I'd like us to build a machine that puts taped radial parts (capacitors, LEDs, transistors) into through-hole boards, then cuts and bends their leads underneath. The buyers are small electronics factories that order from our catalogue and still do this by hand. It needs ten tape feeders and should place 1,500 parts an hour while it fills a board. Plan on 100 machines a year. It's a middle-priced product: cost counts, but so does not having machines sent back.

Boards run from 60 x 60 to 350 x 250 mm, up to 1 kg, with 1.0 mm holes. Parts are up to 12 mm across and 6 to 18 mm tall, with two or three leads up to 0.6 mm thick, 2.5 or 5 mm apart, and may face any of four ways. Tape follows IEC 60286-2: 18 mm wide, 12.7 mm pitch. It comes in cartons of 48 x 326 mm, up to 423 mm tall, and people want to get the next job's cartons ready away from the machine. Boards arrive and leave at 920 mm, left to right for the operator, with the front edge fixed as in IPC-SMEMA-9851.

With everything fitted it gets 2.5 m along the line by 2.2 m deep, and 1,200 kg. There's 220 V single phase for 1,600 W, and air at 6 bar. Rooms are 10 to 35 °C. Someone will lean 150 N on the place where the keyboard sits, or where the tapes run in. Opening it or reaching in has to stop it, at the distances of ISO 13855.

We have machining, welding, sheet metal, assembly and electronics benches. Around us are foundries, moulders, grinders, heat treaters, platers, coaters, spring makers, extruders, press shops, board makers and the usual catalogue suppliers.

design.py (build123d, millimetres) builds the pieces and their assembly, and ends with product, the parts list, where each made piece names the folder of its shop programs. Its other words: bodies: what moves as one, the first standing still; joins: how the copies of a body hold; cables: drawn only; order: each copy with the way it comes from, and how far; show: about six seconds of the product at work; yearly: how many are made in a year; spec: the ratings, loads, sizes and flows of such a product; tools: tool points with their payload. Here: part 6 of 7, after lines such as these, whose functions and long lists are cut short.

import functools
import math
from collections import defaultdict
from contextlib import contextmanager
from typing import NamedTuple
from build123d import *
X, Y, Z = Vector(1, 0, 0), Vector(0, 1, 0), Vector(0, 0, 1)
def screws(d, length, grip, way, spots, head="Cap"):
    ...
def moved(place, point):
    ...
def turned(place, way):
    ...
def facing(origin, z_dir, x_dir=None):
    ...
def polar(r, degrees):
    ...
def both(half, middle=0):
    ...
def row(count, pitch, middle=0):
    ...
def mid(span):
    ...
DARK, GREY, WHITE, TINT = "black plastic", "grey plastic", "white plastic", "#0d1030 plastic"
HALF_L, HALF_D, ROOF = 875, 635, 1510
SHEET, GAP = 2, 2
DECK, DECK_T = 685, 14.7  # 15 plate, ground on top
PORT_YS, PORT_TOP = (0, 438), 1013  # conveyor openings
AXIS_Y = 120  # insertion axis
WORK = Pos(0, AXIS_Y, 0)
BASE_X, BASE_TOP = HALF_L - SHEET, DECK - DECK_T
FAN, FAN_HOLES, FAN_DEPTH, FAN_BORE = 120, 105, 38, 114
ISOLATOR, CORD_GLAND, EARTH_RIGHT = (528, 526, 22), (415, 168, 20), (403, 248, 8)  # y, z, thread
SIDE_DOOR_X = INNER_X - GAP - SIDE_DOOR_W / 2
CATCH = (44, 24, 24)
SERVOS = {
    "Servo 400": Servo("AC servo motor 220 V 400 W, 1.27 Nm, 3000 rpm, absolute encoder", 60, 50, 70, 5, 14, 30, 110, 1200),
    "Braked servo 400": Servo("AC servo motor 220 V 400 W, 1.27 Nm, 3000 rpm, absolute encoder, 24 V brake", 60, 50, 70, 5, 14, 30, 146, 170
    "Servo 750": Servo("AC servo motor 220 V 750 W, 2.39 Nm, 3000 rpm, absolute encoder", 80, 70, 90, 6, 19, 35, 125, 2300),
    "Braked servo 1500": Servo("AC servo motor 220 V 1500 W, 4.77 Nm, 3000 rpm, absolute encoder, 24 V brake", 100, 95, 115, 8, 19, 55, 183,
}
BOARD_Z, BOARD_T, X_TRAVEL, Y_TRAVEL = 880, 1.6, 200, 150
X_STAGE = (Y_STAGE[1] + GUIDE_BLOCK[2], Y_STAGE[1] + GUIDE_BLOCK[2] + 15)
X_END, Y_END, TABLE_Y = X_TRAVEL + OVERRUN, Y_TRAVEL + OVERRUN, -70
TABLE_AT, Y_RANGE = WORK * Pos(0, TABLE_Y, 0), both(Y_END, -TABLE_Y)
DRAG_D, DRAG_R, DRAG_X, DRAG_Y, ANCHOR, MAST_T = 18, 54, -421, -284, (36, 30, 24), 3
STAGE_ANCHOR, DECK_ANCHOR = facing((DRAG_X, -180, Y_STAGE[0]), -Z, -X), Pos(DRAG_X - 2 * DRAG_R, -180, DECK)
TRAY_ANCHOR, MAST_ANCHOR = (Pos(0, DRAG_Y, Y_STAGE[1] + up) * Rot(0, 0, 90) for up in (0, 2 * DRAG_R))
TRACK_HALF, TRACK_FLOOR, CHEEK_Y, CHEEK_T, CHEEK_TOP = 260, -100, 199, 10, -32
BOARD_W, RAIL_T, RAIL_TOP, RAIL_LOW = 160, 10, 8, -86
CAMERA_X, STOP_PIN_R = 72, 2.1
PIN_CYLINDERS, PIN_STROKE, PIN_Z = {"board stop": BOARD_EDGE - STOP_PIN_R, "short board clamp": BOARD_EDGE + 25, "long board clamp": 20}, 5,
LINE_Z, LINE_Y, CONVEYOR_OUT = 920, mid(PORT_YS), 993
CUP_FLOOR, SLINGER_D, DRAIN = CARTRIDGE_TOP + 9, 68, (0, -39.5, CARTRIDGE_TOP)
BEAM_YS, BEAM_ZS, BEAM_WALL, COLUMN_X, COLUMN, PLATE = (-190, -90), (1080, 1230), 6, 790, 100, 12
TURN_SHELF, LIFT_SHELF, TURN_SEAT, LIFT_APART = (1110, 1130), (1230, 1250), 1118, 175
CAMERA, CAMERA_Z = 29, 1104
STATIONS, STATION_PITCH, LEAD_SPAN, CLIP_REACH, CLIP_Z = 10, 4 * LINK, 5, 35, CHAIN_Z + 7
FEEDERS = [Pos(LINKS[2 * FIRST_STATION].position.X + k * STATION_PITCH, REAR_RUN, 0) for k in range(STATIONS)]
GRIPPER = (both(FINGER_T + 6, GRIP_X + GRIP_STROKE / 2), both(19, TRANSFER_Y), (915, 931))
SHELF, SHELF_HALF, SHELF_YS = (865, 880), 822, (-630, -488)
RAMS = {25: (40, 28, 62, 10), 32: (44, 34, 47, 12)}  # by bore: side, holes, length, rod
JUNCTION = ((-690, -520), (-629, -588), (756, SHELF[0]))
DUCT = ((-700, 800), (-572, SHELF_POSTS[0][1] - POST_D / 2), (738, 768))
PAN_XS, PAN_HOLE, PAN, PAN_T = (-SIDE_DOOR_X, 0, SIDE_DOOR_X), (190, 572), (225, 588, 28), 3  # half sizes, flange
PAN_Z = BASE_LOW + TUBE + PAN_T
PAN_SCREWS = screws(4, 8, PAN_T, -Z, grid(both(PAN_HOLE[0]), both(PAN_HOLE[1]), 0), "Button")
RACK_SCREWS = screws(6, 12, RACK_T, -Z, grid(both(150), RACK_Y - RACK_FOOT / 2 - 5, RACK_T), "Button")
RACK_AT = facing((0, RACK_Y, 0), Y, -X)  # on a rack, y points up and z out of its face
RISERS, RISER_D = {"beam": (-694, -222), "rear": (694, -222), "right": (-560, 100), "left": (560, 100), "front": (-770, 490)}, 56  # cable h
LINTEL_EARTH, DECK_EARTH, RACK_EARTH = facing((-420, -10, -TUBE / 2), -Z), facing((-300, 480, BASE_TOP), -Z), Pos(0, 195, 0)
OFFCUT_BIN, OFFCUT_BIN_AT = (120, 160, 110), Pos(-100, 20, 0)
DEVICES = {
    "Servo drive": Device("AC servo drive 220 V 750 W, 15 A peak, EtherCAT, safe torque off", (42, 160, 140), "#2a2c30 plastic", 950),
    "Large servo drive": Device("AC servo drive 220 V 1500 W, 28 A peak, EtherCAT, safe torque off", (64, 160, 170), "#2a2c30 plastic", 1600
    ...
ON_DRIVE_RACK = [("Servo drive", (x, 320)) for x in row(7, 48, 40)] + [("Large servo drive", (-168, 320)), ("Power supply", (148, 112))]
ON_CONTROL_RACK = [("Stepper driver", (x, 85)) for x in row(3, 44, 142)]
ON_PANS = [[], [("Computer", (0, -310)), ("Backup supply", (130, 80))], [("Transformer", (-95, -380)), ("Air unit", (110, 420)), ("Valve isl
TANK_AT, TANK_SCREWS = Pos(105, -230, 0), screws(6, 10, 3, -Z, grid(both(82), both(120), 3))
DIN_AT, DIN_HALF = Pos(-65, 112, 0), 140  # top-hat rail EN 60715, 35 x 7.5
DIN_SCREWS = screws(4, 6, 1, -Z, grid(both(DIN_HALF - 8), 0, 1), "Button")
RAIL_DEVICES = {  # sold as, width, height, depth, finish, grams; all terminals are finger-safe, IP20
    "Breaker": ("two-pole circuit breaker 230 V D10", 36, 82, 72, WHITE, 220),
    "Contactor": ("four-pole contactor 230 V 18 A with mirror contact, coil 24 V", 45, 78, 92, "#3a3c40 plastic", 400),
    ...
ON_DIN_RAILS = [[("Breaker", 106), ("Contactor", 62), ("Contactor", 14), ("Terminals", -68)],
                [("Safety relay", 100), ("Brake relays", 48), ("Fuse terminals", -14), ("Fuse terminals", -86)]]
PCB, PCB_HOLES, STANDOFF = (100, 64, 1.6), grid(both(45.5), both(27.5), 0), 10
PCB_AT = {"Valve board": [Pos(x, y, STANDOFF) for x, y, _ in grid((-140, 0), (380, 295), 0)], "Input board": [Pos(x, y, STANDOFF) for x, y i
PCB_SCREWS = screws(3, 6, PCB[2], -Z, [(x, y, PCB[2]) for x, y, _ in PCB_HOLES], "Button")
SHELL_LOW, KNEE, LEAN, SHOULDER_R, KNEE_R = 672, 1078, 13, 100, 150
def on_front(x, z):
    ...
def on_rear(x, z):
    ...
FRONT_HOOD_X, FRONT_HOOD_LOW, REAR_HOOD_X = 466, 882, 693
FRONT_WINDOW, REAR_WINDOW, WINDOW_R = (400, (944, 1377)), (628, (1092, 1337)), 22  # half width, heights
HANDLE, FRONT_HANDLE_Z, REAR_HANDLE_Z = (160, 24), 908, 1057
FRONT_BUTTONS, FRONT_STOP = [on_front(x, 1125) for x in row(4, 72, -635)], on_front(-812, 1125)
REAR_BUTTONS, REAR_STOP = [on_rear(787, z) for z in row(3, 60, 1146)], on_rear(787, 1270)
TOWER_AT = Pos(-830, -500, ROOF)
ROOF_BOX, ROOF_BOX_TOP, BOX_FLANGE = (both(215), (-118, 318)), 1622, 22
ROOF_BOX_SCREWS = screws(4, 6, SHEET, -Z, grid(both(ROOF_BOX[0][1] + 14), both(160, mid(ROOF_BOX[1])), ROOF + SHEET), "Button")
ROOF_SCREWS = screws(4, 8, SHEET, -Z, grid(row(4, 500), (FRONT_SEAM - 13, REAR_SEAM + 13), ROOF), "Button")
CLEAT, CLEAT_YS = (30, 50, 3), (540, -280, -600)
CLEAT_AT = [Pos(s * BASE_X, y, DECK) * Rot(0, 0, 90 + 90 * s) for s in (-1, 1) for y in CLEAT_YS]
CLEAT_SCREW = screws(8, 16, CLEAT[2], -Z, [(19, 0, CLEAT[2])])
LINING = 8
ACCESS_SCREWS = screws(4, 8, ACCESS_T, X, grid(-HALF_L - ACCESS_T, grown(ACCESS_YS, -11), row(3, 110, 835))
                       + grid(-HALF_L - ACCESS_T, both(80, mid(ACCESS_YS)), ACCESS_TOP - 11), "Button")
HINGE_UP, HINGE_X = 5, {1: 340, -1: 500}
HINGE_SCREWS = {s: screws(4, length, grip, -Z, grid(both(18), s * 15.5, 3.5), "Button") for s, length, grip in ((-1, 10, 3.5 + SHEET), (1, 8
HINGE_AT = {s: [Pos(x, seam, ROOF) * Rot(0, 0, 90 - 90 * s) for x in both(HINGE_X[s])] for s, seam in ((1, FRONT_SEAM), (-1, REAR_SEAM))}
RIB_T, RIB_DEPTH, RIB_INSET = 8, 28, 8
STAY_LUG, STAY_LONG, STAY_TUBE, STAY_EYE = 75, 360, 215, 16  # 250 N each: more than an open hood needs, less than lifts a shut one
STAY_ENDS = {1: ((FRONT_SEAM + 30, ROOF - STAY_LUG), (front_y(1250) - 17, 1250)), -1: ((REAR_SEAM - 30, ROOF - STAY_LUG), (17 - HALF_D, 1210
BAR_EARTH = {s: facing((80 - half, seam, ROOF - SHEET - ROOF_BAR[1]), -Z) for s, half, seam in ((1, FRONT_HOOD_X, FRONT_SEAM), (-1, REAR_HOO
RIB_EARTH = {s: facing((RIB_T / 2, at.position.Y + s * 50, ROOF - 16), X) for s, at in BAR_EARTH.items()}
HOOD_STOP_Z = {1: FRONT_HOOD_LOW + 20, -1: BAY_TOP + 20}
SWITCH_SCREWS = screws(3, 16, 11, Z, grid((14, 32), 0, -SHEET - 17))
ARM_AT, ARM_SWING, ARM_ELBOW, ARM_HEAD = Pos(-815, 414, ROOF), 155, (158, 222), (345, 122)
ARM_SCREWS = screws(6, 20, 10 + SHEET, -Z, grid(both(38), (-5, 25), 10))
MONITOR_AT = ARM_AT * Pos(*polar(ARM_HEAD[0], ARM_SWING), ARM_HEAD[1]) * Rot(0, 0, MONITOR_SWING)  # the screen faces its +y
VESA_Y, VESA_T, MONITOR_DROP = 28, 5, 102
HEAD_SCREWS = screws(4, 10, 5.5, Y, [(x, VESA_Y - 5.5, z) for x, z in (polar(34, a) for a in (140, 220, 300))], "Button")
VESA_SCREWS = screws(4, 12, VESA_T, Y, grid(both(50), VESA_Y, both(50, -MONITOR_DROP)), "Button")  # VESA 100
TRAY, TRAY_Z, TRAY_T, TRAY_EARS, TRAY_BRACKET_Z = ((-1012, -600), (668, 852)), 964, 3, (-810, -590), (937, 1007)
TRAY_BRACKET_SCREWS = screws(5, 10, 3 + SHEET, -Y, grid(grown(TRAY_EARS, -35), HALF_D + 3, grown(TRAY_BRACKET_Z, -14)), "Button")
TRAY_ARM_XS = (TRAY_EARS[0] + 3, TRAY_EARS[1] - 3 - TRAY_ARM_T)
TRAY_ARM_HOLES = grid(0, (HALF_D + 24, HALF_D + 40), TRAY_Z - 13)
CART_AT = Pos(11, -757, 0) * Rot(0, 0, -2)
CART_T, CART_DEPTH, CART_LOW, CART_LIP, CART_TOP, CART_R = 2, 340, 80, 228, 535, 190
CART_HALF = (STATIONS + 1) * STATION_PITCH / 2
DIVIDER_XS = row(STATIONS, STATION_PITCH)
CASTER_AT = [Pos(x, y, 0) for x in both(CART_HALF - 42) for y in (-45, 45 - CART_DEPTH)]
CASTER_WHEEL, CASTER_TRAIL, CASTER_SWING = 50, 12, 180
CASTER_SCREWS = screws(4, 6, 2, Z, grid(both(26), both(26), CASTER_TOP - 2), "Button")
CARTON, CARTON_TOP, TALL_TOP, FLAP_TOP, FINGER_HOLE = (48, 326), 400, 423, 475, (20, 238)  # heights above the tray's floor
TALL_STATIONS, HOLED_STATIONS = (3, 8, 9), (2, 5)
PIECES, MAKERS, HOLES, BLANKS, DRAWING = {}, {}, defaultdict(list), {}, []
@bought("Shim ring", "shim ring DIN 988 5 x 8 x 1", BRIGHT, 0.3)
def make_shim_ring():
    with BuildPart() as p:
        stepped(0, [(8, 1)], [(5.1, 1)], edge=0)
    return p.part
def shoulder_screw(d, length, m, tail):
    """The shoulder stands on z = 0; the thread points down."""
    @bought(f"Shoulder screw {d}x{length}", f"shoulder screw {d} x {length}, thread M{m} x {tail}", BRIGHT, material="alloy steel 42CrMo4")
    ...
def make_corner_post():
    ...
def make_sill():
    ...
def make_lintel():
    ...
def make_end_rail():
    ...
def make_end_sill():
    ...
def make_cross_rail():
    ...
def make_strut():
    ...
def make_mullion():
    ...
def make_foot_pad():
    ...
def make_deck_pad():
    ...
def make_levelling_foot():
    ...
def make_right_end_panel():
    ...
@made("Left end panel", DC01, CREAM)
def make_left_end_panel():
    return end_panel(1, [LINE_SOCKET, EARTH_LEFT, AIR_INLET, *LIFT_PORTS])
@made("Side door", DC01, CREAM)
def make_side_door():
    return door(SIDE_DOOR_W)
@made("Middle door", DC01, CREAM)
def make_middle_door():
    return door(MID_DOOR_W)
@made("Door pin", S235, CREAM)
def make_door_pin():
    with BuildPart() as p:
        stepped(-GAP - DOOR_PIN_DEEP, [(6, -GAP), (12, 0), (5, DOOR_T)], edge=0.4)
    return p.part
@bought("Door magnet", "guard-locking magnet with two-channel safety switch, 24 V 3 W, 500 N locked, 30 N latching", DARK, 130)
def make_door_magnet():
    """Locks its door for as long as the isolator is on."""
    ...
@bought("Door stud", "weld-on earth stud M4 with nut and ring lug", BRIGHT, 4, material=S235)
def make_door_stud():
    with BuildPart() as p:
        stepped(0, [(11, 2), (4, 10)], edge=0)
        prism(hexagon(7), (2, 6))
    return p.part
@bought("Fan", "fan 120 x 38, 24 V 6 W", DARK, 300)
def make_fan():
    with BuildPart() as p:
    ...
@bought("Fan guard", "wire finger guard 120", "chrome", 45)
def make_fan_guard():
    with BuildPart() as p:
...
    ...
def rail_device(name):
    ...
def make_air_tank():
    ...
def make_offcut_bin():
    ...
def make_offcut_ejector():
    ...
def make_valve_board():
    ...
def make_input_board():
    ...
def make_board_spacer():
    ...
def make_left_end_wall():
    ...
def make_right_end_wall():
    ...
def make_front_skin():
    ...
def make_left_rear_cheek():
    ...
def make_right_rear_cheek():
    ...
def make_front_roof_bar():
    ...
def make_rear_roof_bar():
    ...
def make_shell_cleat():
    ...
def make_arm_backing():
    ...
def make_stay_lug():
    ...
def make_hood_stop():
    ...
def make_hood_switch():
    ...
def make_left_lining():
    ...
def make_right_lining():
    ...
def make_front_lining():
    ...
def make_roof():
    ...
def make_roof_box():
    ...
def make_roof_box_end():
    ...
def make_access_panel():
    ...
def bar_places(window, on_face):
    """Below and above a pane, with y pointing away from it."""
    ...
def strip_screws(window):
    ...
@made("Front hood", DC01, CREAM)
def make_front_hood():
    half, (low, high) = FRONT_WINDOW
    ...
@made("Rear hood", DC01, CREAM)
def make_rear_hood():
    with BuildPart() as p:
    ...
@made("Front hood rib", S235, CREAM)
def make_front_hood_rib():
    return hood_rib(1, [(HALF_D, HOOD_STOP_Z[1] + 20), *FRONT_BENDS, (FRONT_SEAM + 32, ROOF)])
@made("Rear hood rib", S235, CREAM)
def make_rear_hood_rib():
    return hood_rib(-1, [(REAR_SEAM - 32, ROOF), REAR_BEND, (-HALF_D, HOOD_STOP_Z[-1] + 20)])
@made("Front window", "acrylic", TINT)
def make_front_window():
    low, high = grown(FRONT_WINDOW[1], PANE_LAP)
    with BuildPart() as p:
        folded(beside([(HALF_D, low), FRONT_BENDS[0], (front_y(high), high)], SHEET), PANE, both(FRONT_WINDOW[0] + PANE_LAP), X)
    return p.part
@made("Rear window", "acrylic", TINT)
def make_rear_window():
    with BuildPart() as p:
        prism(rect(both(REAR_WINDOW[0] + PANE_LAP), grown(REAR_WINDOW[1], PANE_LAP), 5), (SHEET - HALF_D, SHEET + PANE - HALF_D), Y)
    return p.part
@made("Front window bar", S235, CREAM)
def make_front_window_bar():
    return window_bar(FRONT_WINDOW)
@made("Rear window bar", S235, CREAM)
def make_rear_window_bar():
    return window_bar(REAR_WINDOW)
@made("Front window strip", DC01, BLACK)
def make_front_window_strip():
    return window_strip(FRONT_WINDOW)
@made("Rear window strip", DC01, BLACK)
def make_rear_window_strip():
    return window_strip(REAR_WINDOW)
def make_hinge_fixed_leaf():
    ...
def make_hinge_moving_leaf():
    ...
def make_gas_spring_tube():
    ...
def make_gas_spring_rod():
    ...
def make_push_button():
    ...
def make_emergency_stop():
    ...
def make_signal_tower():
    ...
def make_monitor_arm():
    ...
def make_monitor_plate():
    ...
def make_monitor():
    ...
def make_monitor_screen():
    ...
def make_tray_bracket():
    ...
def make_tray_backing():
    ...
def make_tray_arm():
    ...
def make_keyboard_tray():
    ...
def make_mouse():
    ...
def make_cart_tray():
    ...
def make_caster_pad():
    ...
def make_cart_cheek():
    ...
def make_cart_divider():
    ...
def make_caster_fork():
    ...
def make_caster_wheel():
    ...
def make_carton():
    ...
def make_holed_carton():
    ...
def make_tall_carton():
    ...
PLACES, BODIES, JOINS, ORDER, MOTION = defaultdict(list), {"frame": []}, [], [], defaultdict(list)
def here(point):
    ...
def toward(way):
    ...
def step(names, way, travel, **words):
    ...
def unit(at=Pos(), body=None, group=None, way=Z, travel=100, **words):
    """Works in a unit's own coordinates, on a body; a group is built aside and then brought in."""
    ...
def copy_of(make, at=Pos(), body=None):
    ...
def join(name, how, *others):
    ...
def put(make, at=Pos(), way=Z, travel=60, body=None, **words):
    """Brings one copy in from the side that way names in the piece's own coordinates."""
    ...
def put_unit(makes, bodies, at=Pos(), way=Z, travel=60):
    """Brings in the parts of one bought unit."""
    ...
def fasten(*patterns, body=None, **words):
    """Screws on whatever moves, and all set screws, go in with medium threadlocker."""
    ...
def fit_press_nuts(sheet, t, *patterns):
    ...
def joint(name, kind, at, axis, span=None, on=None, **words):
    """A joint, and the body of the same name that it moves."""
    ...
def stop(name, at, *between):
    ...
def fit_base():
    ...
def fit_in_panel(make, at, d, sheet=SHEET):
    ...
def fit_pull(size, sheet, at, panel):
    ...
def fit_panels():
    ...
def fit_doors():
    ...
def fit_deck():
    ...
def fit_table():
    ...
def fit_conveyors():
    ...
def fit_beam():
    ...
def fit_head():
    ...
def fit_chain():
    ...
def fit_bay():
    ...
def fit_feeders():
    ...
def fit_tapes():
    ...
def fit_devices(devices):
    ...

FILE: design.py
def fit_electrics():
    for x, make, devices in zip(PAN_XS, (make_right_pan, make_middle_pan, make_left_pan), ON_PANS):
        with unit(Pos(x, 0, PAN_Z)):
            with unit(group=make.piece.lower(), path=[Z * 15, Y * 1300]):
                floor = put(make)
                fit_press_nuts(floor, PAN_T, *pan_fixings(PAN_XS.index(x)))
                if x == 0:
                    box = join(put(make_offcut_bin, OFFCUT_BIN_AT), "rests", floor)
                    join(put(make_offcut_ejector, OFFCUT_BIN_AT * Pos(0, 0, OFFCUT_BIN[2])), "press", box)
                if x > 0:
                    put(make_air_tank, TANK_AT)
                    fasten(TANK_SCREWS.at(TANK_AT))
                else:
                    put(make_drive_rack if x else make_control_rack)
                    fasten(RACK_SCREWS)
                fit_devices(devices)
                with unit(RACK_AT):
                    if x <= 0:
                        rail = put(make_din_rail, DIN_AT)
                        fasten(DIN_SCREWS.at(DIN_AT))
                        for name, middle in ON_DIN_RAILS[PAN_XS.index(x)]:
                            join(put(rail_device(name), DIN_AT * Pos(middle, 0, 0), -X, 340), "clamp", rail)
                    if x < 0:
                        fit_devices(ON_DRIVE_RACK)
                        put(make_earth_stud, RACK_EARTH)
                    if x == 0:
                        for name, places in PCB_AT.items():
                            for at in places:
                                step([copy_of(make_board_spacer, at * Pos(hole)) for hole in PCB_HOLES], Z, 30)
                                put(MAKERS[name], at)
                                fasten(PCB_SCREWS.at(at))
                        fit_devices(ON_CONTROL_RACK)
            fasten(PAN_SCREWS.only(0, 2), PAN_SCREWS.only(1, 3))


def hood_opening(side):
    """The angle at which the hood's gas springs are fully out."""
    pin = Vector(HINGE_AT[side][0].position.Y, ROOF + HINGE_UP)
    fixed, moving = (Vector(*end) - pin for end in STAY_ENDS[side])
    out = math.acos((fixed.length ** 2 + moving.length ** 2 - STAY_LONG ** 2) / (2 * fixed.length * moving.length))
    return round(math.degrees(out) - fixed.get_angle(moving), 2)


def fit_hood(side, word, half, window, on_face, handle_z, rest):
    make_hood, make_rib, make_window, make_bar, make_strip = (MAKERS[f"{word} {part}"] for part in ("hood", "hood rib", "window", "window bar", "window strip"))
    name, rib_x = f"{word.lower()} hood", half - RIB_INSET
    with unit(body=name, group=name, path=[Z * 3, Vector(0, side, 1) * 210]):
        hood = put(make_hood)
        fit_press_nuts(hood, SHEET, HINGE_SCREWS[1].at(*HINGE_AT[side]))
        for x in both(rib_x):
            join(put(make_rib, Pos(x, 0, 0), Vector(0, -side, -1).normalized(), 300), "weld", hood)
        for at in bar_places(window, on_face):
            join(put(make_bar, at, -Z), "weld", hood)
        put(make_window, way=Vector(0, *polar(-1, LEAN / 2)) if side > 0 else Y, travel=300)
        for at in bar_places(window, on_face):
            put(make_strip, at, -Z)
            fasten(strip_screws(window).at(at))
        fit_pull(HANDLE, SHEET, on_face(0, handle_z), hood)
        put(make_earth_stud, Pos(-rib_x, 0, 0) * RIB_EARTH[side])
    put(make_earth_stud, BAR_EARTH[side])
    for at in HINGE_AT[side]:
        with unit(at):
            put_unit([make_hinge_fixed_leaf, make_hinge_moving_leaf], [None, name])
            fasten(HINGE_SCREWS[-1])
            fasten(HINGE_SCREWS[1], body=name)
    joint(name, "hinge", HINGE_AT[side][0].position + Z * HINGE_UP, X * side, (0, hood_opening(side)))
    hinge = MOTION["joints"][-1]
    for end, word in ((-1, "right"), (1, "left")):
        face = end * (rib_x - RIB_T / 2)
        fixed, moving = (Vector(face - end * STAY_EYE / 2, *eye) for eye in STAY_ENDS[side])
        way, shut = (moving - fixed).normalized(), (moving - fixed).length
        swing = joint(f"{name} {word} stay", "hinge", fixed, X * side)
        rod = joint(f"{name} {word} stay rod", "slide", moving, way, (0, round(STAY_LONG - shut, 2)), on=swing)
        stay = [copy_of(make_gas_spring_tube, facing(fixed, way, X), swing), copy_of(make_gas_spring_rod, facing(moving, way, X), rod)]
        step(stay, X * -end, 40)
        for eye, body in zip(STAY_ENDS[side], (None, name)):
            put(shoulder_screw(8, STAY_EYE, 6, 8), facing((face, *eye), X * -end), body=body, travel=40)
        MOTION["loops"].append({"between": [rod, name], "at": here(moving), "axis": [1, 0, 0]})
    hinge["holds_by"] = stay  # their gas holds it open, and their friction on the way
    stop(name, 0, hood, rest)
    stop(name, hood_opening(side), *stay)


def fit_shell():
    rests = {}
    with unit(group="shell", travel=1000):  # TIG welded and dressed
        front = put(make_front_skin)
        walls = {1: join(put(make_left_end_wall, Pos(BASE_X, 0, 0), X), "weld", front), -1: join(put(make_right_end_wall, Pos(-HALF_L, 0, 0), -X), "weld", front)}
        cheek = join(put(make_left_rear_cheek, way=-Y, travel=200), "weld", walls[1])
        join(put(make_right_rear_cheek, way=-Y, travel=200), "weld", walls[-1])
        stops = {1: on_front(-FRONT_HOOD_X, HOOD_STOP_Z[1]), -1: on_rear(REAR_HOOD_X, HOOD_STOP_Z[-1])}
        for side, make, half, skin in ((1, make_front_roof_bar, FRONT_HOOD_X, front), (-1, make_rear_roof_bar, REAR_HOOD_X, cheek)):
            bar = join(put(make, way=-Z, travel=900), "weld", *walls.values())
            for x in both(half - RIB_INSET):
                join(put(make_stay_lug, Pos(x, *STAY_ENDS[side][0]) * Rot(0, 0, 90 - 90 * side), -Z), "weld", bar)
            rests[side] = join(put(make_hood_stop, stops[side], -Z), "weld", skin)
        for at in CLEAT_AT:
            join(put(make_shell_cleat, at, -Z), "weld", walls[1 if at.position.X > 0 else -1])
        backing = join(put(make_arm_backing, ARM_AT, -Z), "weld", front, walls[-1], "Front roof bar-1")
        join(put(grommet(20, 8), ARM_AT * facing((0, 10, -SHEET - 6), -Z)), "press", backing)
        join(put(make_tray_backing, way=-Y), "weld", front, walls[-1])
        join(put(make_front_lining, way=-Y, travel=40), "glue", front)
        join(put(make_left_lining, Pos(BASE_X - LINING, 0, 0), -X), "glue", walls[1])
        join(put(make_right_lining, Pos(-BASE_X, 0, 0), X), "glue", walls[-1])
        for at in stops.values():
            put(make_hood_switch, at, -Z)
            fasten(SWITCH_SCREWS.at(at))
        for at in FRONT_BUTTONS + REAR_BUTTONS:
            fit_in_panel(make_push_button, at, 16)
        for at in (FRONT_STOP, REAR_STOP):
            fit_in_panel(make_emergency_stop, at, 22)
        fit_in_panel(make_signal_tower, TOWER_AT, 22)
        fit_press_nuts(walls[-1], SHEET, ACCESS_SCREWS)
        with unit(group="roof", travel=150):
            fit_press_nuts(put(make_roof), SHEET, ROOF_BOX_SCREWS)
        fasten(ROOF_SCREWS)
        with unit(group="roof box", travel=150):
            hat = put(make_roof_box)
            join(put(make_roof_box_end, Pos(0, ROOF_BOX[1][0], 0), -Y), "weld", hat)
            join(put(make_roof_box_end, Pos(0, ROOF_BOX[1][1] - SHEET, 0), Y), "weld", hat)
        fasten(ROOF_BOX_SCREWS)
        fit_hood(1, "Front", FRONT_HOOD_X, FRONT_WINDOW, on_front, FRONT_HANDLE_Z, rests[1])
        fit_hood(-1, "Rear", REAR_HOOD_X, REAR_WINDOW, on_rear, REAR_HANDLE_Z, rests[-1])
    for at in CLEAT_AT:  # through the feeder bay and the conveyor openings
        y, out = at.position.Y, turned(at, -X)
        fasten(CLEAT_SCREW.at(at), path=[Z * 50, out * -40, Y * -100] if y == CLEAT_YS[-1] else [Z * 30, Y * (LINE_Y + 40 - y), out * 200])
    put(make_access_panel, way=-X, travel=160)
    fasten(ACCESS_SCREWS)


def fit_console():
    put(make_monitor_arm, ARM_AT)
    fasten(ARM_SCREWS.at(ARM_AT))
    with unit(MONITOR_AT, group="monitor", way=Y):
        put_unit([make_monitor, make_monitor_screen], [None, None])
        put(make_monitor_plate, way=-Y)
        fasten(VESA_SCREWS)
    fasten(HEAD_SCREWS.at(MONITOR_AT))
    put(make_tray_bracket, way=Y)
    fasten(TRAY_BRACKET_SCREWS)
    with unit(group="tray", way=Y):
        tray = put(make_keyboard_tray)
        for x in TRAY_ARM_XS:
            join(put(make_tray_arm, Pos(x, 0, 0), -Z), "weld", tray)
    for x, way in zip(TRAY_EARS, (X, -X)):
        fasten(screws(5, 10, 3, way, TRAY_ARM_HOLES, "Button").at(Pos(x, 0, 0)))
    join(put(make_mouse, Pos(TRAY[0][0] + 95, 780, TRAY_Z)), "rests", tray)


def fit_cart():
    with unit(CART_AT, body="cart", group="cart", way=-Y, travel=400):
        joint("cart", "slide", (0, -CART_DEPTH / 2, CART_LOW), -Y, (0, 400), on="frame", loose=True)  # it rolls freely on the floor
        tray = put(make_cart_tray)
        for x in DIVIDER_XS:
            join(put(make_cart_divider, Pos(x, 0, 0), Z, 450), "weld", tray)
        for end in (-1, 1):
            join(put(make_cart_cheek, Pos(end * (CART_HALF - CART_T / 2), 0, 0), X * end), "weld", tray)
        for k, at in enumerate(CASTER_AT, 1):
            join(put(make_caster_pad, at, -Z), "weld", tray)
            axle = at * Rot(0, 0, CASTER_SWING) * facing((CASTER_TRAIL, 0, CASTER_WHEEL / 2), Y)
            wheel = joint(f"caster {k}", "hinge", axle.position, turned(axle, Z))
            step([copy_of(make_caster_fork, at), copy_of(make_caster_wheel, axle, wheel)], -Z, 40)
            fasten(CASTER_SCREWS.at(at))
        for k in range(STATIONS):
            at = Pos(k * STATION_PITCH - CART_HALF + CARTON[0] / 2 + 19, -CART_DEPTH / 2 - 2, CART_LOW + CART_T)
            join(put(make_tall_carton if k in TALL_STATIONS else make_holed_carton if k in HOLED_STATIONS else make_carton, at, Z, 460), "rests", tray)


CABLE, SIGNAL, POWER, AIR, EARTH, SAFETY = "black rubber", "#5a5c60 plastic", "#d86a18 plastic", "#2848c8 plastic", "#9cb828 plastic", "#d8b410 plastic"
TRUNK_Y, TRUNK_Z, AISLE_X, OVER_BEAM, LANE = 560, 535, 300, BEAM_ZS[1] + 70, 7


def to(x=None, y=None, z=None, on=None, lanes=1):
    """A leg of a cable's way. Cables that share it lie side by side in a bundle of lanes x lanes."""
    return (x, y, z), on, lanes


def plug(copy, at, way, *legs, stub=24):
    """A cable's end on a copy, in that piece's coordinates, and the legs that lead away from it."""
    name, number = copy.rsplit("-", 1)
    place = PLACES[name][int(number) - 1]
    return next((body for body, copies in BODIES.items() if copy in copies), "frame"), moved(place, at), turned(place, way) * stub, legs


def lay(d, finish, points):
    MOTION["cables"].append({"d": d, "finish": finish, "through": [[body, here(at), toward(way.normalized())] for body, at, way in points]})


def wire(d, finish, *ends):
    """Joins the ways from two ends, and rounds the corners."""
    k, halves = len(MOTION["cables"]), []
    for body, at, stub, legs in ends:
        corners = [(body, at), (body, at + stub)]
        for target, on, n in legs:
            lane = [LANE * (i % n - (n - 1) / 2) for i in (k, k // n, k + k // n)]
            corners.append((on or corners[-1][0], Vector(*[now if new is None else new + aside for now, new, aside in zip(corners[-1][1], target, lane)])))
        halves.append(corners)
    corners = halves[0][:1]
    for body, at in halves[0][1:] + halves[1][::-1]:
        if len(corners) > 1 and (at - corners[-1][1]).cross(corners[-1][1] - corners[-2][1]).length < 0.01:
            corners.pop()
        corners.append((body, at))
    points = [(*corners[0], ends[0][2])]
    for (_, a), (body, b), (_, c) in zip(corners, corners[1:], corners[2:]):
        r = min(6 * d, *[(end - b).length * (0.9 if end in (corners[0][1], corners[-1][1]) else 0.48) for end in (a, c)])
        points += [(body, b + (a - b).normalized() * r, b - a), (body, b + (c - b).normalized() * r, c - b)]
    lay(d, finish, points + [(*corners[-1], -ends[1][2])])


def hang(d, finish, first, last, *between):
    """A free loop through (point, direction) pairs."""
    lay(d, finish, [first[:3], *[("frame", Vector(at), Vector(way)) for at, way in between], (*last[:2], -last[2])])


def aisle(side):
    return to(z=TRUNK_Z, lanes=7), to(x=side * AISLE_X, lanes=7), to(y=TRUNK_Y, lanes=7)


def riser(name):
    x, y = RISERS[name]
    return to(x, y, on="frame", lanes=4), *((to(z=BASE_TOP - 70, lanes=4), *RACK_WAY) if name == "front" else aisle(math.copysign(1, x)))


RACK_WAY = to(y=TRUNK_Y, lanes=7), to(z=TRUNK_Z, lanes=7)
BEAM_WAY = to(z=OVER_BEAM, lanes=4), to(y=mid(BEAM_YS), lanes=4), to(x=-420, lanes=4), to(x=-520, z=BEAM_ZS[1] + 22, lanes=4), to(x=RISERS["beam"][0], lanes=4), *riser("beam")
DRAG_CHAINS = {"table y": (TABLE_AT * STAGE_ANCHOR, WORK * DECK_ANCHOR, "frame", 80), "table x": (TABLE_AT * MAST_ANCHOR, TABLE_AT * TRAY_ANCHOR, "table y", 135)}


def drag_way(body):
    """Bodies, points and directions along a drag chain, from its moving anchor round the bend to its fixed one."""
    moving, fixed, base, straight = DRAG_CHAINS[body]
    out, (start, end) = turned(moving, -Y), (moved(at, (0, 0, ANCHOR[2] / 2)) for at in (moving, fixed))
    over = (end - start - out * (end - start).dot(out)) / 2
    bend = [(body if a < 90 else base, start + out * (straight + over.length * s) + over * (1 - c), out * c + over.normalized() * s)
            for a in range(0, 181, 45) for c, s in [polar(1, a)]]
    return [(body, start, out), *bend, (base, end, -out)]


def through_drag_chain(body):
    (_, start, out), *bend, (base, end, _) = drag_way(body)
    corners = [(on, at + way * (DRAG_R * math.tan(math.pi / 8))) for on, at, way in bend[:-1]]
    return tuple(to(*at, on=on, lanes=2) for on, at in [(body, start - out * 60), *corners, (base, end - out * 60)])


Y_CHAIN, X_CHAIN = through_drag_chain("table y"), through_drag_chain("table x")
Y_LOOP = to(x=-458, lanes=2), to(z=DECK + 18, lanes=2), to(y=Y_CHAIN[0][0][1], lanes=2), *Y_CHAIN, to(RISERS["right"][0], 50, DECK + 30, lanes=4), *riser("right")
X_LOOP = to(z=BOARD_Z - 22), to(y=AXIS_Y + TABLE_Y + DRAG_Y, on="table x", lanes=2), *X_CHAIN, *Y_LOOP
UNDER_RAILS = to(x=-212), to(y=AXIS_Y + TABLE_Y + 186), to(z=X_STAGE[1] + 7), to(x=6 - TRACK_HALF), to(y=AXIS_Y + TABLE_Y - 186), to(x=-205)


def box_plug(name, number, socket, across=0, *legs):
    wide, long, high = DEVICES[name].size
    return plug(f"{name}-{number}", (across, (socket - 1) * long / 3.5, high + 8), Z, *(legs or RACK_WAY))


def pan_plug(name, socket, across=0):
    """Things on the floor pans are reached from above."""
    beside_aisle = name in ("Air unit", "Valve island")
    return box_plug(name, 1, socket, across, *(RACK_WAY[::-1] if beside_aisle else (to(z=420, lanes=4), to(x=AISLE_X, lanes=7), *aisle(1))))


def rail_plug(name, end, across=0, number=1):
    wide, high, deep = RAIL_DEVICES[name][1:4]
    return plug(f"{name}-{number}", (across, end * 0.4 * high, 0.7 * deep), Z, *RACK_WAY)


def board_plug(name, number, at):
    return plug(f"{name}-{number}", (*at, PCB[2]), Z, *RACK_WAY)


def channels(name, pitch, y):
    return (board_plug(name, number, (x, y)) for number in range(1, len(PCB_AT[name]) + 1) for x in row(8, pitch))


def driver_of(name):
    return next(d["by"][0] for d in MOTION["drives"] if d["joint"] == name)


def ram_ports():
    """Both air ports, and the switch's lead, of the cylinders that work in each cycle."""
    under_clinch = to(z=460, lanes=3), to(x=-AISLE_X, on="frame", lanes=7), *aisle(-1)
    under_shelf = to(y=-660, lanes=3), to(z=762, lanes=3), to(y=-300), *riser("beam")
    under_chain = to(x=-180, y=-200, on="frame", lanes=3), to(y=-370, lanes=3), to(z=SHELF[0] - 30, lanes=3), to(x=RISERS["beam"][0], lanes=4), *riser("beam")
    return [[plug(driver_of("clinch lift"), (-22, y, z), -X, *under_clinch, stub=14) for y, z in ((-7, -10), (0, -50), (7, -30))],
            [plug(driver_of("clinch cut"), (-20, y, z), -X, *under_clinch) for y, z in ((-7, -28), (0, -7), (7, -18))],
            [plug(driver_of("tape cutter"), (22, y, z), X, *under_shelf, stub=stub) for y, z, stub in ((0, -38, 16), (0, -8, 32), (8, -22, 24))],
            [plug(driver_of("grip"), (x, GRIPPER[1][0], 923), -Y, *under_chain, stub=60) for x in row(3, 7, mid(GRIPPER[0]))]]


def door_way(number):
    x, y, _ = PLACES["Door magnet"][number - 1].position
    return RACK_WAY[::-1] if y > 0 else (to(y=-TRUNK_Y), *aisle(math.copysign(1, x)))


FRONT_WAY, REAR_WAY = ((to(y=RISERS[name][1], lanes=4), *riser(name)) for name in ("front", "rear"))
UNDER_CHAIN = to(z=SHELF[0] - 15, lanes=2), to(x=RISERS["beam"][0], lanes=4), *riser("beam")
SERVO_BOXES, RESET_BUTTON = [("Servo drive", k) for k in range(1, 8)] + [("Large servo drive", 1)], "Push button-1"


def wire_supply():
    inlet = plug("Cord gland-1", (0, 0, -8), Z)[:3]  # the cord runs on to the building's outlet
    lay(9, CABLE, [("frame", inlet[1] + Vector(-75, 150, -68), Vector(0, -2, 1)), ("frame", inlet[1] - X * 35, X), (*inlet[:2], X)])
    wire(9, CABLE, plug("Cord gland-1", (0, 0, -8), -Z, to(z=380), to(y=ISOLATOR[0]), to(x=-790, z=440), to(z=ISOLATOR[1]), stub=36), plug("Isolator-1", (0, 0, -50), -Z, stub=35))
    wire(4, EARTH, plug("Cord gland-1", (0, 0, -8), -Z, to(z=EARTH_RIGHT[1]), stub=56), plug("Earth post-1", (0, 0, -18), -Z))
    studs = [f"Earth stud-{k}" for k in range(1, 8)]
    earthed = [plug(f"Earth post-{k}", (0, 0, -18), -Z, *RACK_WAY, stub=36) for k in (1, 2)] + [plug(stud, (0, 0, 8), Z, *RACK_WAY, stub=45) for stud in studs[:3]]
    earthed += [plug(f"Door stud-{k}", (0, 0, 10), Z, *door_way(k)) for k in range(1, 7)]
    for end, x in zip(earthed + [plug(studs[4], (0, 0, 8), Z, to(z=1390), to(x=RISERS["front"][0]), *riser("front"))], row(12, 7, -10)):
        wire(4, EARTH, end, rail_plug("Terminals", -1, x))
    for on_hood, on_bar, side in ((studs[3], studs[4], 1), (studs[5], studs[6], -1)):
        hang(4, EARTH, plug(on_bar, (0, 0, 8), Z), plug(on_hood, (0, 0, 8), Z), (BAR_EARTH[side].position + Vector(30, side * 70, -50), Vector(0, side, 1)))
    isolator = [plug("Isolator-1", (*polar(6, angle), -50), -Z, *RACK_WAY, stub=stub) for angle, stub in ((0, 60), (120, 70), (240, 80))]
    for ends in ((isolator[0], rail_plug("Breaker", 1)), (rail_plug("Breaker", -1), pan_plug("Transformer", 0)),
                 (pan_plug("Transformer", 1), rail_plug("Contactor", 1)), (rail_plug("Contactor", -1), rail_plug("Contactor", 1, number=2)),
                 (rail_plug("Contactor", -1, number=2), rail_plug("Terminals", -1, 42)),
                 (pan_plug("Transformer", 2), pan_plug("Backup supply", 0)), (pan_plug("Backup supply", 2), isolator[1]), (isolator[2], box_plug("Power supply", 1, 0)),
                 (box_plug("Power supply", 1, 1), rail_plug("Fuse terminals", -1)), (box_plug("Power supply", 1, 2), rail_plug("Contactor", 1, -14)),
                 (rail_plug("Contactor", -1, -14), rail_plug("Contactor", 1, -14, 2)), (rail_plug("Contactor", -1, -14, 2), rail_plug("Fuse terminals", -1, number=2))):
        wire(7, CABLE, *ends)
    boards = [(name, k) for name, places in PCB_AT.items() for k in range(1, len(places) + 1)]
    lamp_board, *valve_boards = [board_plug(*board, (-41, -18)) for board in boards if board[0] == "Valve board"]
    steady = [pan_plug("Computer", 0), rail_plug("Safety relay", 1, -19), lamp_board, plug("Door magnet-2", (CATCH[0] / 2, -5, 8), X, *door_way(2))]
    steady += [plug(f"Fan-{k}", (0, FAN / 2 - 1.5, -SHEET - FAN_DEPTH), -Z, *aisle(side)) for k, side in ((1, -1), (2, 1))]
    steady += [board_plug(*board, (-41, -18)) for board in boards if board[0] == "Input board"]
    switched = [rail_plug("Brake relays", 1, -18), *valve_boards] + [box_plug("Stepper driver", k, 1, -4) for k in (1, 2, 3)]
    for number, ends in enumerate((steady, switched), 1):
        for end, x in zip(ends, row(12, 5.2)):
            wire(4, CABLE, end, rail_plug("Fuse terminals", 1, x, number))
    ends = [board_plug(*board, (0, -26)) for board in boards] + [plug("Line socket-1", (0, 0, -24), -Z, *RACK_WAY, stub=40)]
    for end, x in zip(ends, row(10, 16)):
        wire(5, SIGNAL, end, pan_plug("Computer", 2, x))


def wire_stop_circuit():
    inputs = [plug(f"Emergency stop-{k}", (0, 0, -45), -Z, *way) for k, way in enumerate((FRONT_WAY, REAR_WAY), 1)]
    inputs += [plug(f"Hood switch-{k}", (23, 0, -SHEET - 17), -Z, *way) for k, way in enumerate((FRONT_WAY, REAR_WAY), 1)]
    inputs += [plug("Bay curtain-1", (0, 16, 20), Y, to(y=-470), *UNDER_CHAIN),
               plug("Bay curtain-2", (0, -16, 20), -Y, to(y=-280), to(x=RISERS["rear"][0], lanes=4), *REAR_WAY)]
    inputs += [plug(RESET_BUTTON, (0, 0, -34), -Z, *FRONT_WAY)]
    *terminals, doors = row(8, 5)
    for end, x in zip(inputs, terminals):
        wire(4, SAFETY, end, rail_plug("Safety relay", -1, x))
    for k in range(1, 7):  # the doors' contacts lie in series
        wire(4, SAFETY, plug(f"Door magnet-{k}", (-CATCH[0] / 2, 0, 12), -X, *door_way(k)), rail_plug("Safety relay", -1, doors))
    torque_off = [box_plug(*box, 1, x) for box in SERVO_BOXES for x in (8, -8)]
    outputs = [rail_plug("Contactor", 1, 15, k) for k in (1, 2)] + [pan_plug("Air unit", 1), torque_off[0]]
    for end, x in zip(outputs, row(4, 7)):
        wire(4, SAFETY, end, rail_plug("Safety relay", 1, x))
    for ends in zip(torque_off[1::2], torque_off[2::2]):
        hang(4, SAFETY, *ends)


def wire_motors():
    ways = {
        "table y": aisle(-1), "table x": Y_LOOP, "clinch turn": (to(z=606, lanes=2), to(x=190), to(x=AISLE_X, on="frame", lanes=7), *aisle(1)),
        "chain": (to(y=-290), *riser("beam")), "transfer": BEAM_WAY, "head turn": (to(x=-190, lanes=2), *BEAM_WAY),
        "press": (to(x=-100, lanes=2), to(z=1440), to(x=-300, z=1400, on="frame"), *BEAM_WAY), "head lift": (to(y=-10, lanes=2), *BEAM_WAY),
    }
    bus, relays = pan_plug("Computer", 1, -70), iter(row(3, 12, 3))
    for k, ((name, way), terminal) in enumerate(zip(ways.items(), row(8, 10)), 1):
        motor, box = driver_of(name), SERVO_BOXES[k - 1]
        m = SERVOS[motor.split(" stator")[0]]
        wire(7, POWER, plug(motor, (-3, m.flange / 2 + 13, 44 - m.length), Y, *way), box_plug(*box, 0, -5))
        wire(6, "#2c8a48 plastic", plug(motor, (0, m.flange / 2 + 9, 13 - m.length), Y, *way, stub=21), box_plug(*box, 1))
        if "brake" in m.sold_as:
            relay = next(relays)
            wire(4, CABLE, plug(motor, (6, m.flange / 2 + 13, 44 - m.length), Y, *way), rail_plug("Brake relays", -1, relay))
            wire(4, SIGNAL, box_plug(*box, 2), rail_plug("Brake relays", 1, relay))
        wire(7, CABLE, rail_plug("Terminals", 1, terminal), box_plug(*box, 0, 5))
        (hang if k > 1 else wire)(5, SIGNAL, bus, box_plug(*box, 2, 6))
        bus = box_plug(*box, 2, -6)
    for k, (track, side) in enumerate((("table", None), ("infeed", "left"), ("outfeed", "right")), 1):
        for socket, rail in ((0, "rear"), (2, "front")):
            way = (to(x=RISERS[side][0]), to(z=790), to(y=RISERS[side][1], z=730, on="frame"), *riser(side)) if side else UNDER_RAILS * (rail == "front") + X_LOOP
            wire(4, CABLE, plug(driver_of(f"{track} {rail} belt"), (12, 0, -RAIL_T - 34), -Z, *way, stub=15), box_plug("Stepper driver", k, socket))
        wire(4, SIGNAL, box_plug("Stepper driver", k, 1, 4), pan_plug("Computer", 1, 12 * k - 70))


def wire_sensors():
    inputs, outputs = channels("Input board", 11.2, 18), channels("Valve board", 10, 24)
    homes = [(to(y=-290), to(x=RISERS["left"][0], lanes=4), *riser("left")), (to(x=453), to(y=AXIS_Y + TABLE_Y + DRAG_Y - 30), *Y_LOOP), UNDER_CHAIN,
             (to(y=-230), *BEAM_WAY), (to(x=-10, z=LIFT_SHELF[1] + 12), to(x=-120), *BEAM_WAY)]
    switches = ["Home switch-1", "Home switch-2", "Part sensor-2", "Home switch-3", "Home switch-4"]
    ends = [plug(switch, (0, -8, 8), -Y, *way, stub=14) for switch, way in zip(switches, homes)]
    ends += [plug(f"Board sensor-{k}", (226, RAIL_T / 2, 35), -X, to(x=side * 800), to(y=345), to(z=790), to(*RISERS[name], 730, on="frame", lanes=4), *riser(name))
             for k, side, name in ((1, 1, "left"), (2, -1, "right"))]
    ends += [lead for *_, lead in ram_ports()]
    ends += [plug("Part sensor-1", (0, -8, 8), -Y, *UNDER_CHAIN, stub=14), plug("Edge sensor-1", (0, 0, -RAIL_T - 22), -Z, *UNDER_RAILS, *X_LOOP),
             rail_plug("Safety relay", 1, 19)]
    ends += [plug(driver_of(f"{track} lift"), (0, -side * 22.5, -80), Y * -side, to(y=PORT_YS[0] - 4), to(z=DECK + 14), to(y=PORT_YS[0] + 30), to(x=side * 700),
                  to(y=RISERS[name][1], z=730), *riser(name)) for track, side, name in (("infeed", 1, "left"), ("outfeed", -1, "right"))]
    ends += [plug(f"Push button-{k + 1}", (0, 0, -34), -Z, *(FRONT_WAY if k < len(FRONT_BUTTONS) else REAR_WAY)) for k in range(1, len(FRONT_BUTTONS + REAR_BUTTONS))]
    turn = [to(x, AXIS_Y + y, 760 - 3 * k, on="clinch lift" if k > 1 else None) for k, (x, y) in enumerate(((34, 34), (-34, 34), (-34, -34), (42, -34), (42, 0)))]  # slack for 360 degrees
    ends += [plug("Lead sensor-1", (0, 0, 2), Z, to(z=762), *turn, to(z=625), to(y=215), to(x=190),
                  to(x=AISLE_X, on="frame", lanes=7), *aisle(1), stub=14), pan_plug("Air unit", 1, 20)]
    for end in ends:
        wire(4, SIGNAL, end, next(inputs))
    for end in (plug("Signal tower-1", (0, 0, -14), -Z, *riser("beam"), stub=50), plug("Work lamp-1", (0, -32, 4), -Y, to(x=340), *BEAM_WAY, stub=40),
                plug("Ring light-1", (32, 0, 1000), X, to(y=-15), *BEAM_WAY, stub=14)):
        wire(4, CABLE, end, next(outputs))
    wire(7, SIGNAL, pan_plug("Valve island", 0), board_plug("Valve board", 2, (0, 24)))
    for k in (3, 4):
        wire(7, SIGNAL, plug("Junction box-1", (JUNCTION[0][0] + 10 * k - 20, JUNCTION[1][1], 800), Y, to(y=-300), *riser("beam")), board_plug("Valve board", k, (0, 24)))
        wire(7, SIGNAL, plug("Junction box-1", (JUNCTION[0][0] + 10 * k - 20, JUNCTION[1][1], 820), Y, to(y=-300), *riser("beam")), board_plug("Input board", k + 1, (0, 18)))
    wire(5, CABLE, plug("Camera-1", (CAMERA_X, 0, CAMERA_Z + 14), Z, to(x=113), to(y=-20), *BEAM_WAY), pan_plug("Computer", 1, 30))


def wire_console():
    wire(3, CABLE, plug("Mouse-1", (55, 0, 8), X, to(y=700, z=TRAY_Z + 20), to(x=-HALF_L - 14, y=HALF_D + 30), to(y=530, z=940), to(y=PORT_YS[1] - 12, z=TRAY_Z),
                        to(x=RISERS["front"][0]), *FRONT_WAY), pan_plug("Computer", 1, 75))
    arm = ARM_AT * Rot(0, 0, ARM_SWING)
    along_arm = [(moved(MONITOR_AT, (-8, 14, -140)), Z), (moved(arm, (ARM_HEAD[0] - 40, 32, ARM_HEAD[1] - 12)), turned(arm, (-1, 0, 1))),
                 (moved(arm, (ARM_ELBOW[0], 30, ARM_ELBOW[1] - 30)), turned(arm, -X)), (moved(arm, (100, 28, 140)), turned(arm, (-1, 0, -1))), (moved(arm, (70, 0, 85)), turned(arm, (-1, -1, -2))), (moved(ARM_AT, (0, 30, 22)), -Y)]
    for side in (-1, 1):  # signal and supply
        hang(5, CABLE, plug("Monitor-1", (30 * side, VESA_Y + VESA_T + 18, -MONITOR_DROP - 115), -Z), plug("Monitor arm-1", (3 * side, 10, 8), Z),
             (moved(MONITOR_AT, (22 * side, 24, -MONITOR_DROP - 136)), turned(MONITOR_AT, -Y)), *[(at + X * (3 * side), way) for at, way in along_arm])
        wire(5, CABLE, plug("Monitor arm-1", (3 * side, 10, 8), -Z, to(z=1300), *FRONT_WAY), pan_plug("Computer", 1, 54 + 6 * side))
        inside = MOTION["cables"].pop()
        MOTION["cables"][-1]["through"] += inside["through"][1:]


def wire_feeders():
    for k, at in enumerate(FEEDERS, 1):
        valve, x = f"Feeder valve-{k}", at.position.X
        terminal = plug("Junction box-1", (JUNCTION[0][1] - 6 * k, JUNCTION[1][1], 800), Y, to(y=mid(DUCT[1]), lanes=3), to(z=mid(DUCT[2]), lanes=3), stub=15)
        wire(4, CABLE, plug(valve, (20, -215, SHELF[1] - 34), -Z, to(x=x + 80, y=mid(DUCT[1]), z=806, lanes=3), to(z=mid(DUCT[2]), lanes=3), stub=40), terminal)
        for colour, dz in (("red plastic", 0), (DARK, -3)):
            hang(1.6, colour, plug(f"Feeder lamp-{k}", (-5.5, 0, 8 + dz), -X), plug(f"Tape sensor-{k}", (-5.5, 0, 8 + dz), -X), (moved(at, (14, -142, 917 + dz)), Y))
        wire(3, "red plastic", plug(f"Tape sensor-{k}", (3, -4.6, 22), -Y, to(z=825), to(x=x + 80, y=mid(DUCT[1]), z=806, lanes=3), to(z=mid(DUCT[2]), lanes=3), stub=60), terminal)
        hang(6, AIR, plug(f"Air fitting M8-{k}", (0, 0, 18), Z), plug(valve, (14, -154, SHELF[1] - 42), -Z),
             ((x + 44, -640, 800), (-1, -1, 0)), ((x - 36, -672, 760), -Z), ((x - 10, -668, 728), X))
        ram, back = driver_of(f"feeder {k}"), -RAMS[25][2]
        hang(4, AIR, plug(valve, (9.5, -180, SHELF[1] - 42), -Z), plug(ram, (0, 0, back), -Z), (moved(at, (0, -216, 812)), -Y), (moved(at, (-6, -273, 862)), Z))
        hang(4, AIR, plug(valve, (18.5, -180, SHELF[1] - 42), -Z), plug(ram, (0, 20, -8), Y),
             (moved(at, (18, -220, 808)), -Y), (moved(at, (12, -281, 880)), Z), (moved(at, (2, -216, 946)), Y))

def pipe_air():
    """The receiver lies before the dump valve, which so has only the tubes and the cylinders to empty."""
    wire(10, AIR, plug("Air inlet-1", (0, 0, -20), -Z, to(z=400), to(y=-80), stub=30), plug("Air tank-1", (0, 150, 189), Z, to(z=400)))
    wire(10, AIR, plug("Air unit-1", (20, -20, 178), Z, to(x=TANK_AT.position.X + SIDE_DOOR_X, y=200), to(z=PAN_Z + 115), stub=60), plug("Air tank-1", (0, 240, 115), Y))
    wire(8, AIR, plug("Air fitting M10-1", (0, 0, 18), Z, to(y=-480, z=715), to(y=-300), to(x=RISERS["rear"][0]), to(*RISERS["rear"]), to(z=440), stub=20),
         box_plug("Air unit", 1, 0, 0, to(z=440)))
    wire(8, AIR, box_plug("Air unit", 1, 0, -24, to(z=380)), box_plug("Valve island", 1, 0, 30, to(z=380)))
    wire(6, AIR, box_plug("Air unit", 1, 0, -12, to(z=420), to(y=280), to(x=-30)), plug("Offcut ejector-1", (16, 0, 15), X, to(z=420), stub=54))
    outlets = (pan_plug("Valve island", socket, x) for socket in (1, 2) for x in row(8, 10))
    pins = [plug(driver_of(name), (0, 0, -RAIL_T - 30), -Z, *X_LOOP, stub=stub) for name, stub in zip(PIN_CYLINDERS, (28, 35, 35))]
    wire(4, AIR, *[(*pin[:3], ()) for pin in pins[1:]])  # both clamps hang on one valve
    ends = [port for *ports, _ in ram_ports() for port in ports] + pins[:2]
    for end in ends:
        wire(4, AIR, end, next(outlets))
    for k, (name, side) in enumerate((("outfeed", -1), ("infeed", 1))):
        for n, cap in enumerate((-16, -149), 2 * k + 1):
            union = plug(f"Bulkhead union-{n}", (0, 0, 14), Z)
            hang(6, "#dcdcd4 plastic", plug(driver_of(f"{name} lift"), (0, side * 27, cap), Y * side), union, (union[1] + Vector(side * 55, 20, 35), -Z))
            wire(6, AIR, plug(f"Bulkhead union-{n}", (0, 0, -18), -Z, to(x=side * AISLE_X, lanes=7), *aisle(side)), next(outlets))
    wire(12, "#dcdcd4 plastic", plug("Offcut cup-1", DRAIN, -Z, to(*tuple(OFFCUT_BIN_AT.position)[:2], 540), stub=55), plug("Offcut ejector-1", (0, 0, 50), Z, stub=100))


def fit_cables():
    wire_motors()
    wire_sensors()
    wire_console()
    wire_supply()
    wire_stop_circuit()
    wire_feeders()
    pipe_air()
    for body in DRAG_CHAINS:
        lay(DRAG_D, DARK, drag_way(body))


fit_base()
fit_deck()
fit_electrics()
fit_panels()
fit_table()
fit_conveyors()
fit_bay()
fit_feeders()
fit_chain()
fit_beam()
fit_head()
fit_shell()
fit_console()
fit_doors()
fit_cart()
fit_tapes()
fit_cables()

if __name__ == "__main__":
    assembly = Compound(children=[
        *[place * make_sill() for place in PLACES["Sill"]],  # Sill
        *[place * make_mullion() for place in PLACES["Mullion"]],  # Mullion
        *[place * make_lintel() for place in PLACES["Lintel"]],  # Lintel
        *[place * make_corner_post() for place in PLACES["Corner post"]],  # Corner post
        *[place * make_end_sill() for place in PLACES["End sill"]],  # End sill
        *[place * make_end_rail() for place in PLACES["End rail"]],  # End rail
        *[place * make_strut() for place in PLACES["Strut"]],  # Strut
        *[place * make_cross_rail() for place in PLACES["Cross rail"]],  # Cross rail
        *[place * make_deck_pad() for place in PLACES["Deck pad"]],  # Deck pad
        *[place * make_foot_pad() for place in PLACES["Foot pad"]],  # Foot pad
        *[place * make_levelling_foot() for place in PLACES["Levelling foot"]],  # Levelling foot

        *[place * MAKERS["Nut M20"]() for place in PLACES["Nut M20"]],  # Nut M20
        *[place * make_earth_stud() for place in PLACES["Earth stud"]],  # Earth stud
        *[place * make_deck() for place in PLACES["Deck"]],  # Deck
        *[place * MAKERS["Grommet 56"]() for place in PLACES["Grommet 56"]],  # Grommet 56
        *[place * MAKERS["Ball screw 390"]() for place in PLACES["Ball screw 390"]],  # Ball screw 390
        *[place * MAKERS["Ball nut 390"]() for place in PLACES["Ball nut 390"]],  # Ball nut 390
        *[place * make_y_nut_housing() for place in PLACES["Y nut housing"]],  # Y nut housing
        *[place * MAKERS["Cap screw M5x20"]() for place in PLACES["Cap screw M5x20"]],  # Cap screw M5x20
        *[place * make_thrust_unit() for place in PLACES["Thrust unit"]],  # Thrust unit
        *[place * make_thrust_unit_rings() for place in PLACES["Thrust unit rings"]],  # Thrust unit rings
        *[place * make_tail_unit() for place in PLACES["Tail unit"]],  # Tail unit
        *[place * make_tail_unit_ring() for place in PLACES["Tail unit ring"]],  # Tail unit ring
        *[place * make_coupling() for place in PLACES["Coupling"]],  # Coupling
        *[place * make_motor_stand() for place in PLACES["Motor stand"]],  # Motor stand
        *[place * MAKERS["Cap screw M8x65"]() for place in PLACES["Cap screw M8x65"]],  # Cap screw M8x65
        *[place * MAKERS["Cap screw M6x80"]() for place in PLACES["Cap screw M6x80"]],  # Cap screw M6x80
        *[place * MAKERS["Servo 400 stator"]() for place in PLACES["Servo 400 stator"]],  # Servo 400 stator
        *[place * MAKERS["Servo 400 rotor"]() for place in PLACES["Servo 400 rotor"]],  # Servo 400 rotor
        *[place * MAKERS["Cap screw M5x16"]() for place in PLACES["Cap screw M5x16"]],  # Cap screw M5x16
        *[place * make_clinch_post() for place in PLACES["Clinch post"]],  # Clinch post
        *[place * make_height_collar() for place in PLACES["Height collar"]],  # Height collar
        *[place * MAKERS["Cap screw M8x35"]() for place in PLACES["Cap screw M8x35"]],  # Cap screw M8x35
        *[place * MAKERS["Cylinder 32x21"]() for place in PLACES["Cylinder 32x21"]],  # Cylinder 32x21
        *[place * MAKERS["Cylinder 32x21 rod"]() for place in PLACES["Cylinder 32x21 rod"]],  # Cylinder 32x21 rod
        *[place * MAKERS["Cap screw M4x70"]() for place in PLACES["Cap screw M4x70"]],  # Cap screw M4x70
        *[place * make_clinch_plate() for place in PLACES["Clinch plate"]],  # Clinch plate
        *[place * make_ball_bushing() for place in PLACES["Ball bushing"]],  # Ball bushing
        *[place * make_clinch_cartridge() for place in PLACES["Clinch cartridge"]],  # Clinch cartridge
        *[place * make_clinch_spindle() for place in PLACES["Clinch spindle"]],  # Clinch spindle
        *[place * MAKERS["Bearing 6005 outer ring"]() for place in PLACES["Bearing 6005 outer ring"]],  # Bearing 6005 outer ring
        *[place * MAKERS["Bearing 6005 inner ring"]() for place in PLACES["Bearing 6005 inner ring"]],  # Bearing 6005 inner ring
        *[place * make_clinch_spacer() for place in PLACES["Clinch spacer"]],  # Clinch spacer
        *[place * MAKERS["Lock nut M25"]() for place in PLACES["Lock nut M25"]],  # Lock nut M25
        *[place * make_offcut_cup() for place in PLACES["Offcut cup"]],  # Offcut cup
        *[place * MAKERS["Cap screw M4x12"]() for place in PLACES["Cap screw M4x12"]],  # Cap screw M4x12
        *[place * make_slinger() for place in PLACES["Slinger"]],  # Slinger
        *[place * make_small_nut_plate() for place in PLACES["Small nut plate"]],  # Small nut plate
        *[place * MAKERS["Cap screw M5x22"]() for place in PLACES["Cap screw M5x22"]],  # Cap screw M5x22
        *[place * MAKERS["Pulley 24T 14"]() for place in PLACES["Pulley 24T 14"]],  # Pulley 24T 14
        *[place * MAKERS["Set screw M5x8"]() for place in PLACES["Set screw M5x8"]],  # Set screw M5x8
        *[place * MAKERS["Pulley 48T 20"]() for place in PLACES["Pulley 48T 20"]],  # Pulley 48T 20
        *[place * MAKERS["Timing belt 400"]() for place in PLACES["Timing belt 400"]],  # Timing belt 400
        *[place * make_cylinder_stirrup() for place in PLACES["Cylinder stirrup"]],  # Cylinder stirrup
        *[place * MAKERS["Cylinder 25x5"]() for place in PLACES["Cylinder 25x5"]],  # Cylinder 25x5
        *[place * MAKERS["Cylinder 25x5 rod"]() for place in PLACES["Cylinder 25x5 rod"]],  # Cylinder 25x5 rod
        *[place * MAKERS["Cap screw M4x40"]() for place in PLACES["Cap screw M4x40"]],  # Cap screw M4x40
        *[place * make_clinch_driver() for place in PLACES["Clinch driver"]],  # Clinch driver
        *[place * make_clinch_housing() for place in PLACES["Clinch housing"]],  # Clinch housing
        *[place * MAKERS["Dowel 3x12"]() for place in PLACES["Dowel 3x12"]],  # Dowel 3x12
        *[place * make_wide_cutter() for place in PLACES["Wide cutter"]],  # Wide cutter
        *[place * make_cutter_spring() for place in PLACES["Cutter spring"]],  # Cutter spring
        *[place * make_narrow_cutter() for place in PLACES["Narrow cutter"]],  # Narrow cutter
        *[place * MAKERS["Set screw M4x4"]() for place in PLACES["Set screw M4x4"]],  # Set screw M4x4
        *[place * make_clinch_cover() for place in PLACES["Clinch cover"]],  # Clinch cover
        *[place * MAKERS["Cap screw M2.5x8"]() for place in PLACES["Cap screw M2.5x8"]],  # Cap screw M2.5x8
        *[place * make_lead_sensor() for place in PLACES["Lead sensor"]],  # Lead sensor
        *[place * make_anvil() for place in PLACES["Anvil"]],  # Anvil
        *[place * MAKERS["Countersunk screw M3x12"]() for place in PLACES["Countersunk screw M3x12"]],  # Countersunk screw M3x12
        *[place * MAKERS["Cap screw M6x20"]() for place in PLACES["Cap screw M6x20"]],  # Cap screw M6x20
        *[place * make_chain_post() for place in PLACES["Chain post"]],  # Chain post
        *[place * make_shelf_post() for place in PLACES["Shelf post"]],  # Shelf post
        *[place * MAKERS["Cap screw M10x30"]() for place in PLACES["Cap screw M10x30"]],  # Cap screw M10x30
        *[place * make_right_pan() for place in PLACES["Right pan"]],  # Right pan
        *[place * MAKERS["Press nut M6"]() for place in PLACES["Press nut M6"]],  # Press nut M6
        *[place * make_drive_rack() for place in PLACES["Drive rack"]],  # Drive rack
        *[place * MAKERS["Button screw M6x12"]() for place in PLACES["Button screw M6x12"]],  # Button screw M6x12
        *[place * make_din_rail() for place in PLACES["DIN rail"]],  # DIN rail
        *[place * MAKERS["Button screw M4x6"]() for place in PLACES["Button screw M4x6"]],  # Button screw M4x6
        *[place * MAKERS["Breaker"]() for place in PLACES["Breaker"]],  # Breaker
        *[place * MAKERS["Contactor"]() for place in PLACES["Contactor"]],  # Contactor
        *[place * MAKERS["Terminals"]() for place in PLACES["Terminals"]],  # Terminals
        *[place * MAKERS["Servo drive"]() for place in PLACES["Servo drive"]],  # Servo drive
        *[place * MAKERS["Large servo drive"]() for place in PLACES["Large servo drive"]],  # Large servo drive
        *[place * MAKERS["Power supply"]() for place in PLACES["Power supply"]],  # Power supply
        *[place * MAKERS["Cap screw M4x8"]() for place in PLACES["Cap screw M4x8"]],  # Cap screw M4x8
        *[place * MAKERS["Button screw M4x8"]() for place in PLACES["Button screw M4x8"]],  # Button screw M4x8
        *[place * make_middle_pan() for place in PLACES["Middle pan"]],  # Middle pan
        *[place * make_offcut_bin() for place in PLACES["Offcut bin"]],  # Offcut bin
        *[place * make_offcut_ejector() for place in PLACES["Offcut ejector"]],  # Offcut ejector
        *[place * make_control_rack() for place in PLACES["Control rack"]],  # Control rack
        *[place * MAKERS["Computer"]() for place in PLACES["Computer"]],  # Computer
        *[place * MAKERS["Backup supply"]() for place in PLACES["Backup supply"]],  # Backup supply
        *[place * MAKERS["Cap screw M6x10"]() for place in PLACES["Cap screw M6x10"]],  # Cap screw M6x10
        *[place * MAKERS["Safety relay"]() for place in PLACES["Safety relay"]],  # Safety relay
        *[place * MAKERS["Brake relays"]() for place in PLACES["Brake relays"]],  # Brake relays
        *[place * MAKERS["Fuse terminals"]() for place in PLACES["Fuse terminals"]],  # Fuse terminals
        *[place * make_board_spacer() for place in PLACES["Board spacer"]],  # Board spacer
        *[place * make_valve_board() for place in PLACES["Valve board"]],  # Valve board
        *[place * MAKERS["Button screw M3x6"]() for place in PLACES["Button screw M3x6"]],  # Button screw M3x6
        *[place * make_input_board() for place in PLACES["Input board"]],  # Input board
        *[place * MAKERS["Stepper driver"]() for place in PLACES["Stepper driver"]],  # Stepper driver
        *[place * make_left_pan() for place in PLACES["Left pan"]],  # Left pan
        *[place * MAKERS["Press nut M4"]() for place in PLACES["Press nut M4"]],  # Press nut M4
        *[place * make_air_tank() for place in PLACES["Air tank"]],  # Air tank
        *[place * MAKERS["Transformer"]() for place in PLACES["Transformer"]],  # Transformer
        *[place * MAKERS["Air unit"]() for place in PLACES["Air unit"]],  # Air unit
        *[place * MAKERS["Valve island"]() for place in PLACES["Valve island"]],  # Valve island
        *[place * make_right_end_panel() for place in PLACES["Right end panel"]],  # Right end panel
        *[place * make_cord_gland() for place in PLACES["Cord gland"]],  # Cord gland
        *[place * MAKERS["Panel nut M20"]() for place in PLACES["Panel nut M20"]],  # Panel nut M20
        *[place * make_earth_post() for place in PLACES["Earth post"]],  # Earth post
        *[place * MAKERS["Panel nut M8"]() for place in PLACES["Panel nut M8"]],  # Panel nut M8
        *[place * make_bulkhead_union() for place in PLACES["Bulkhead union"]],  # Bulkhead union
        *[place * MAKERS["Panel nut M12"]() for place in PLACES["Panel nut M12"]],  # Panel nut M12
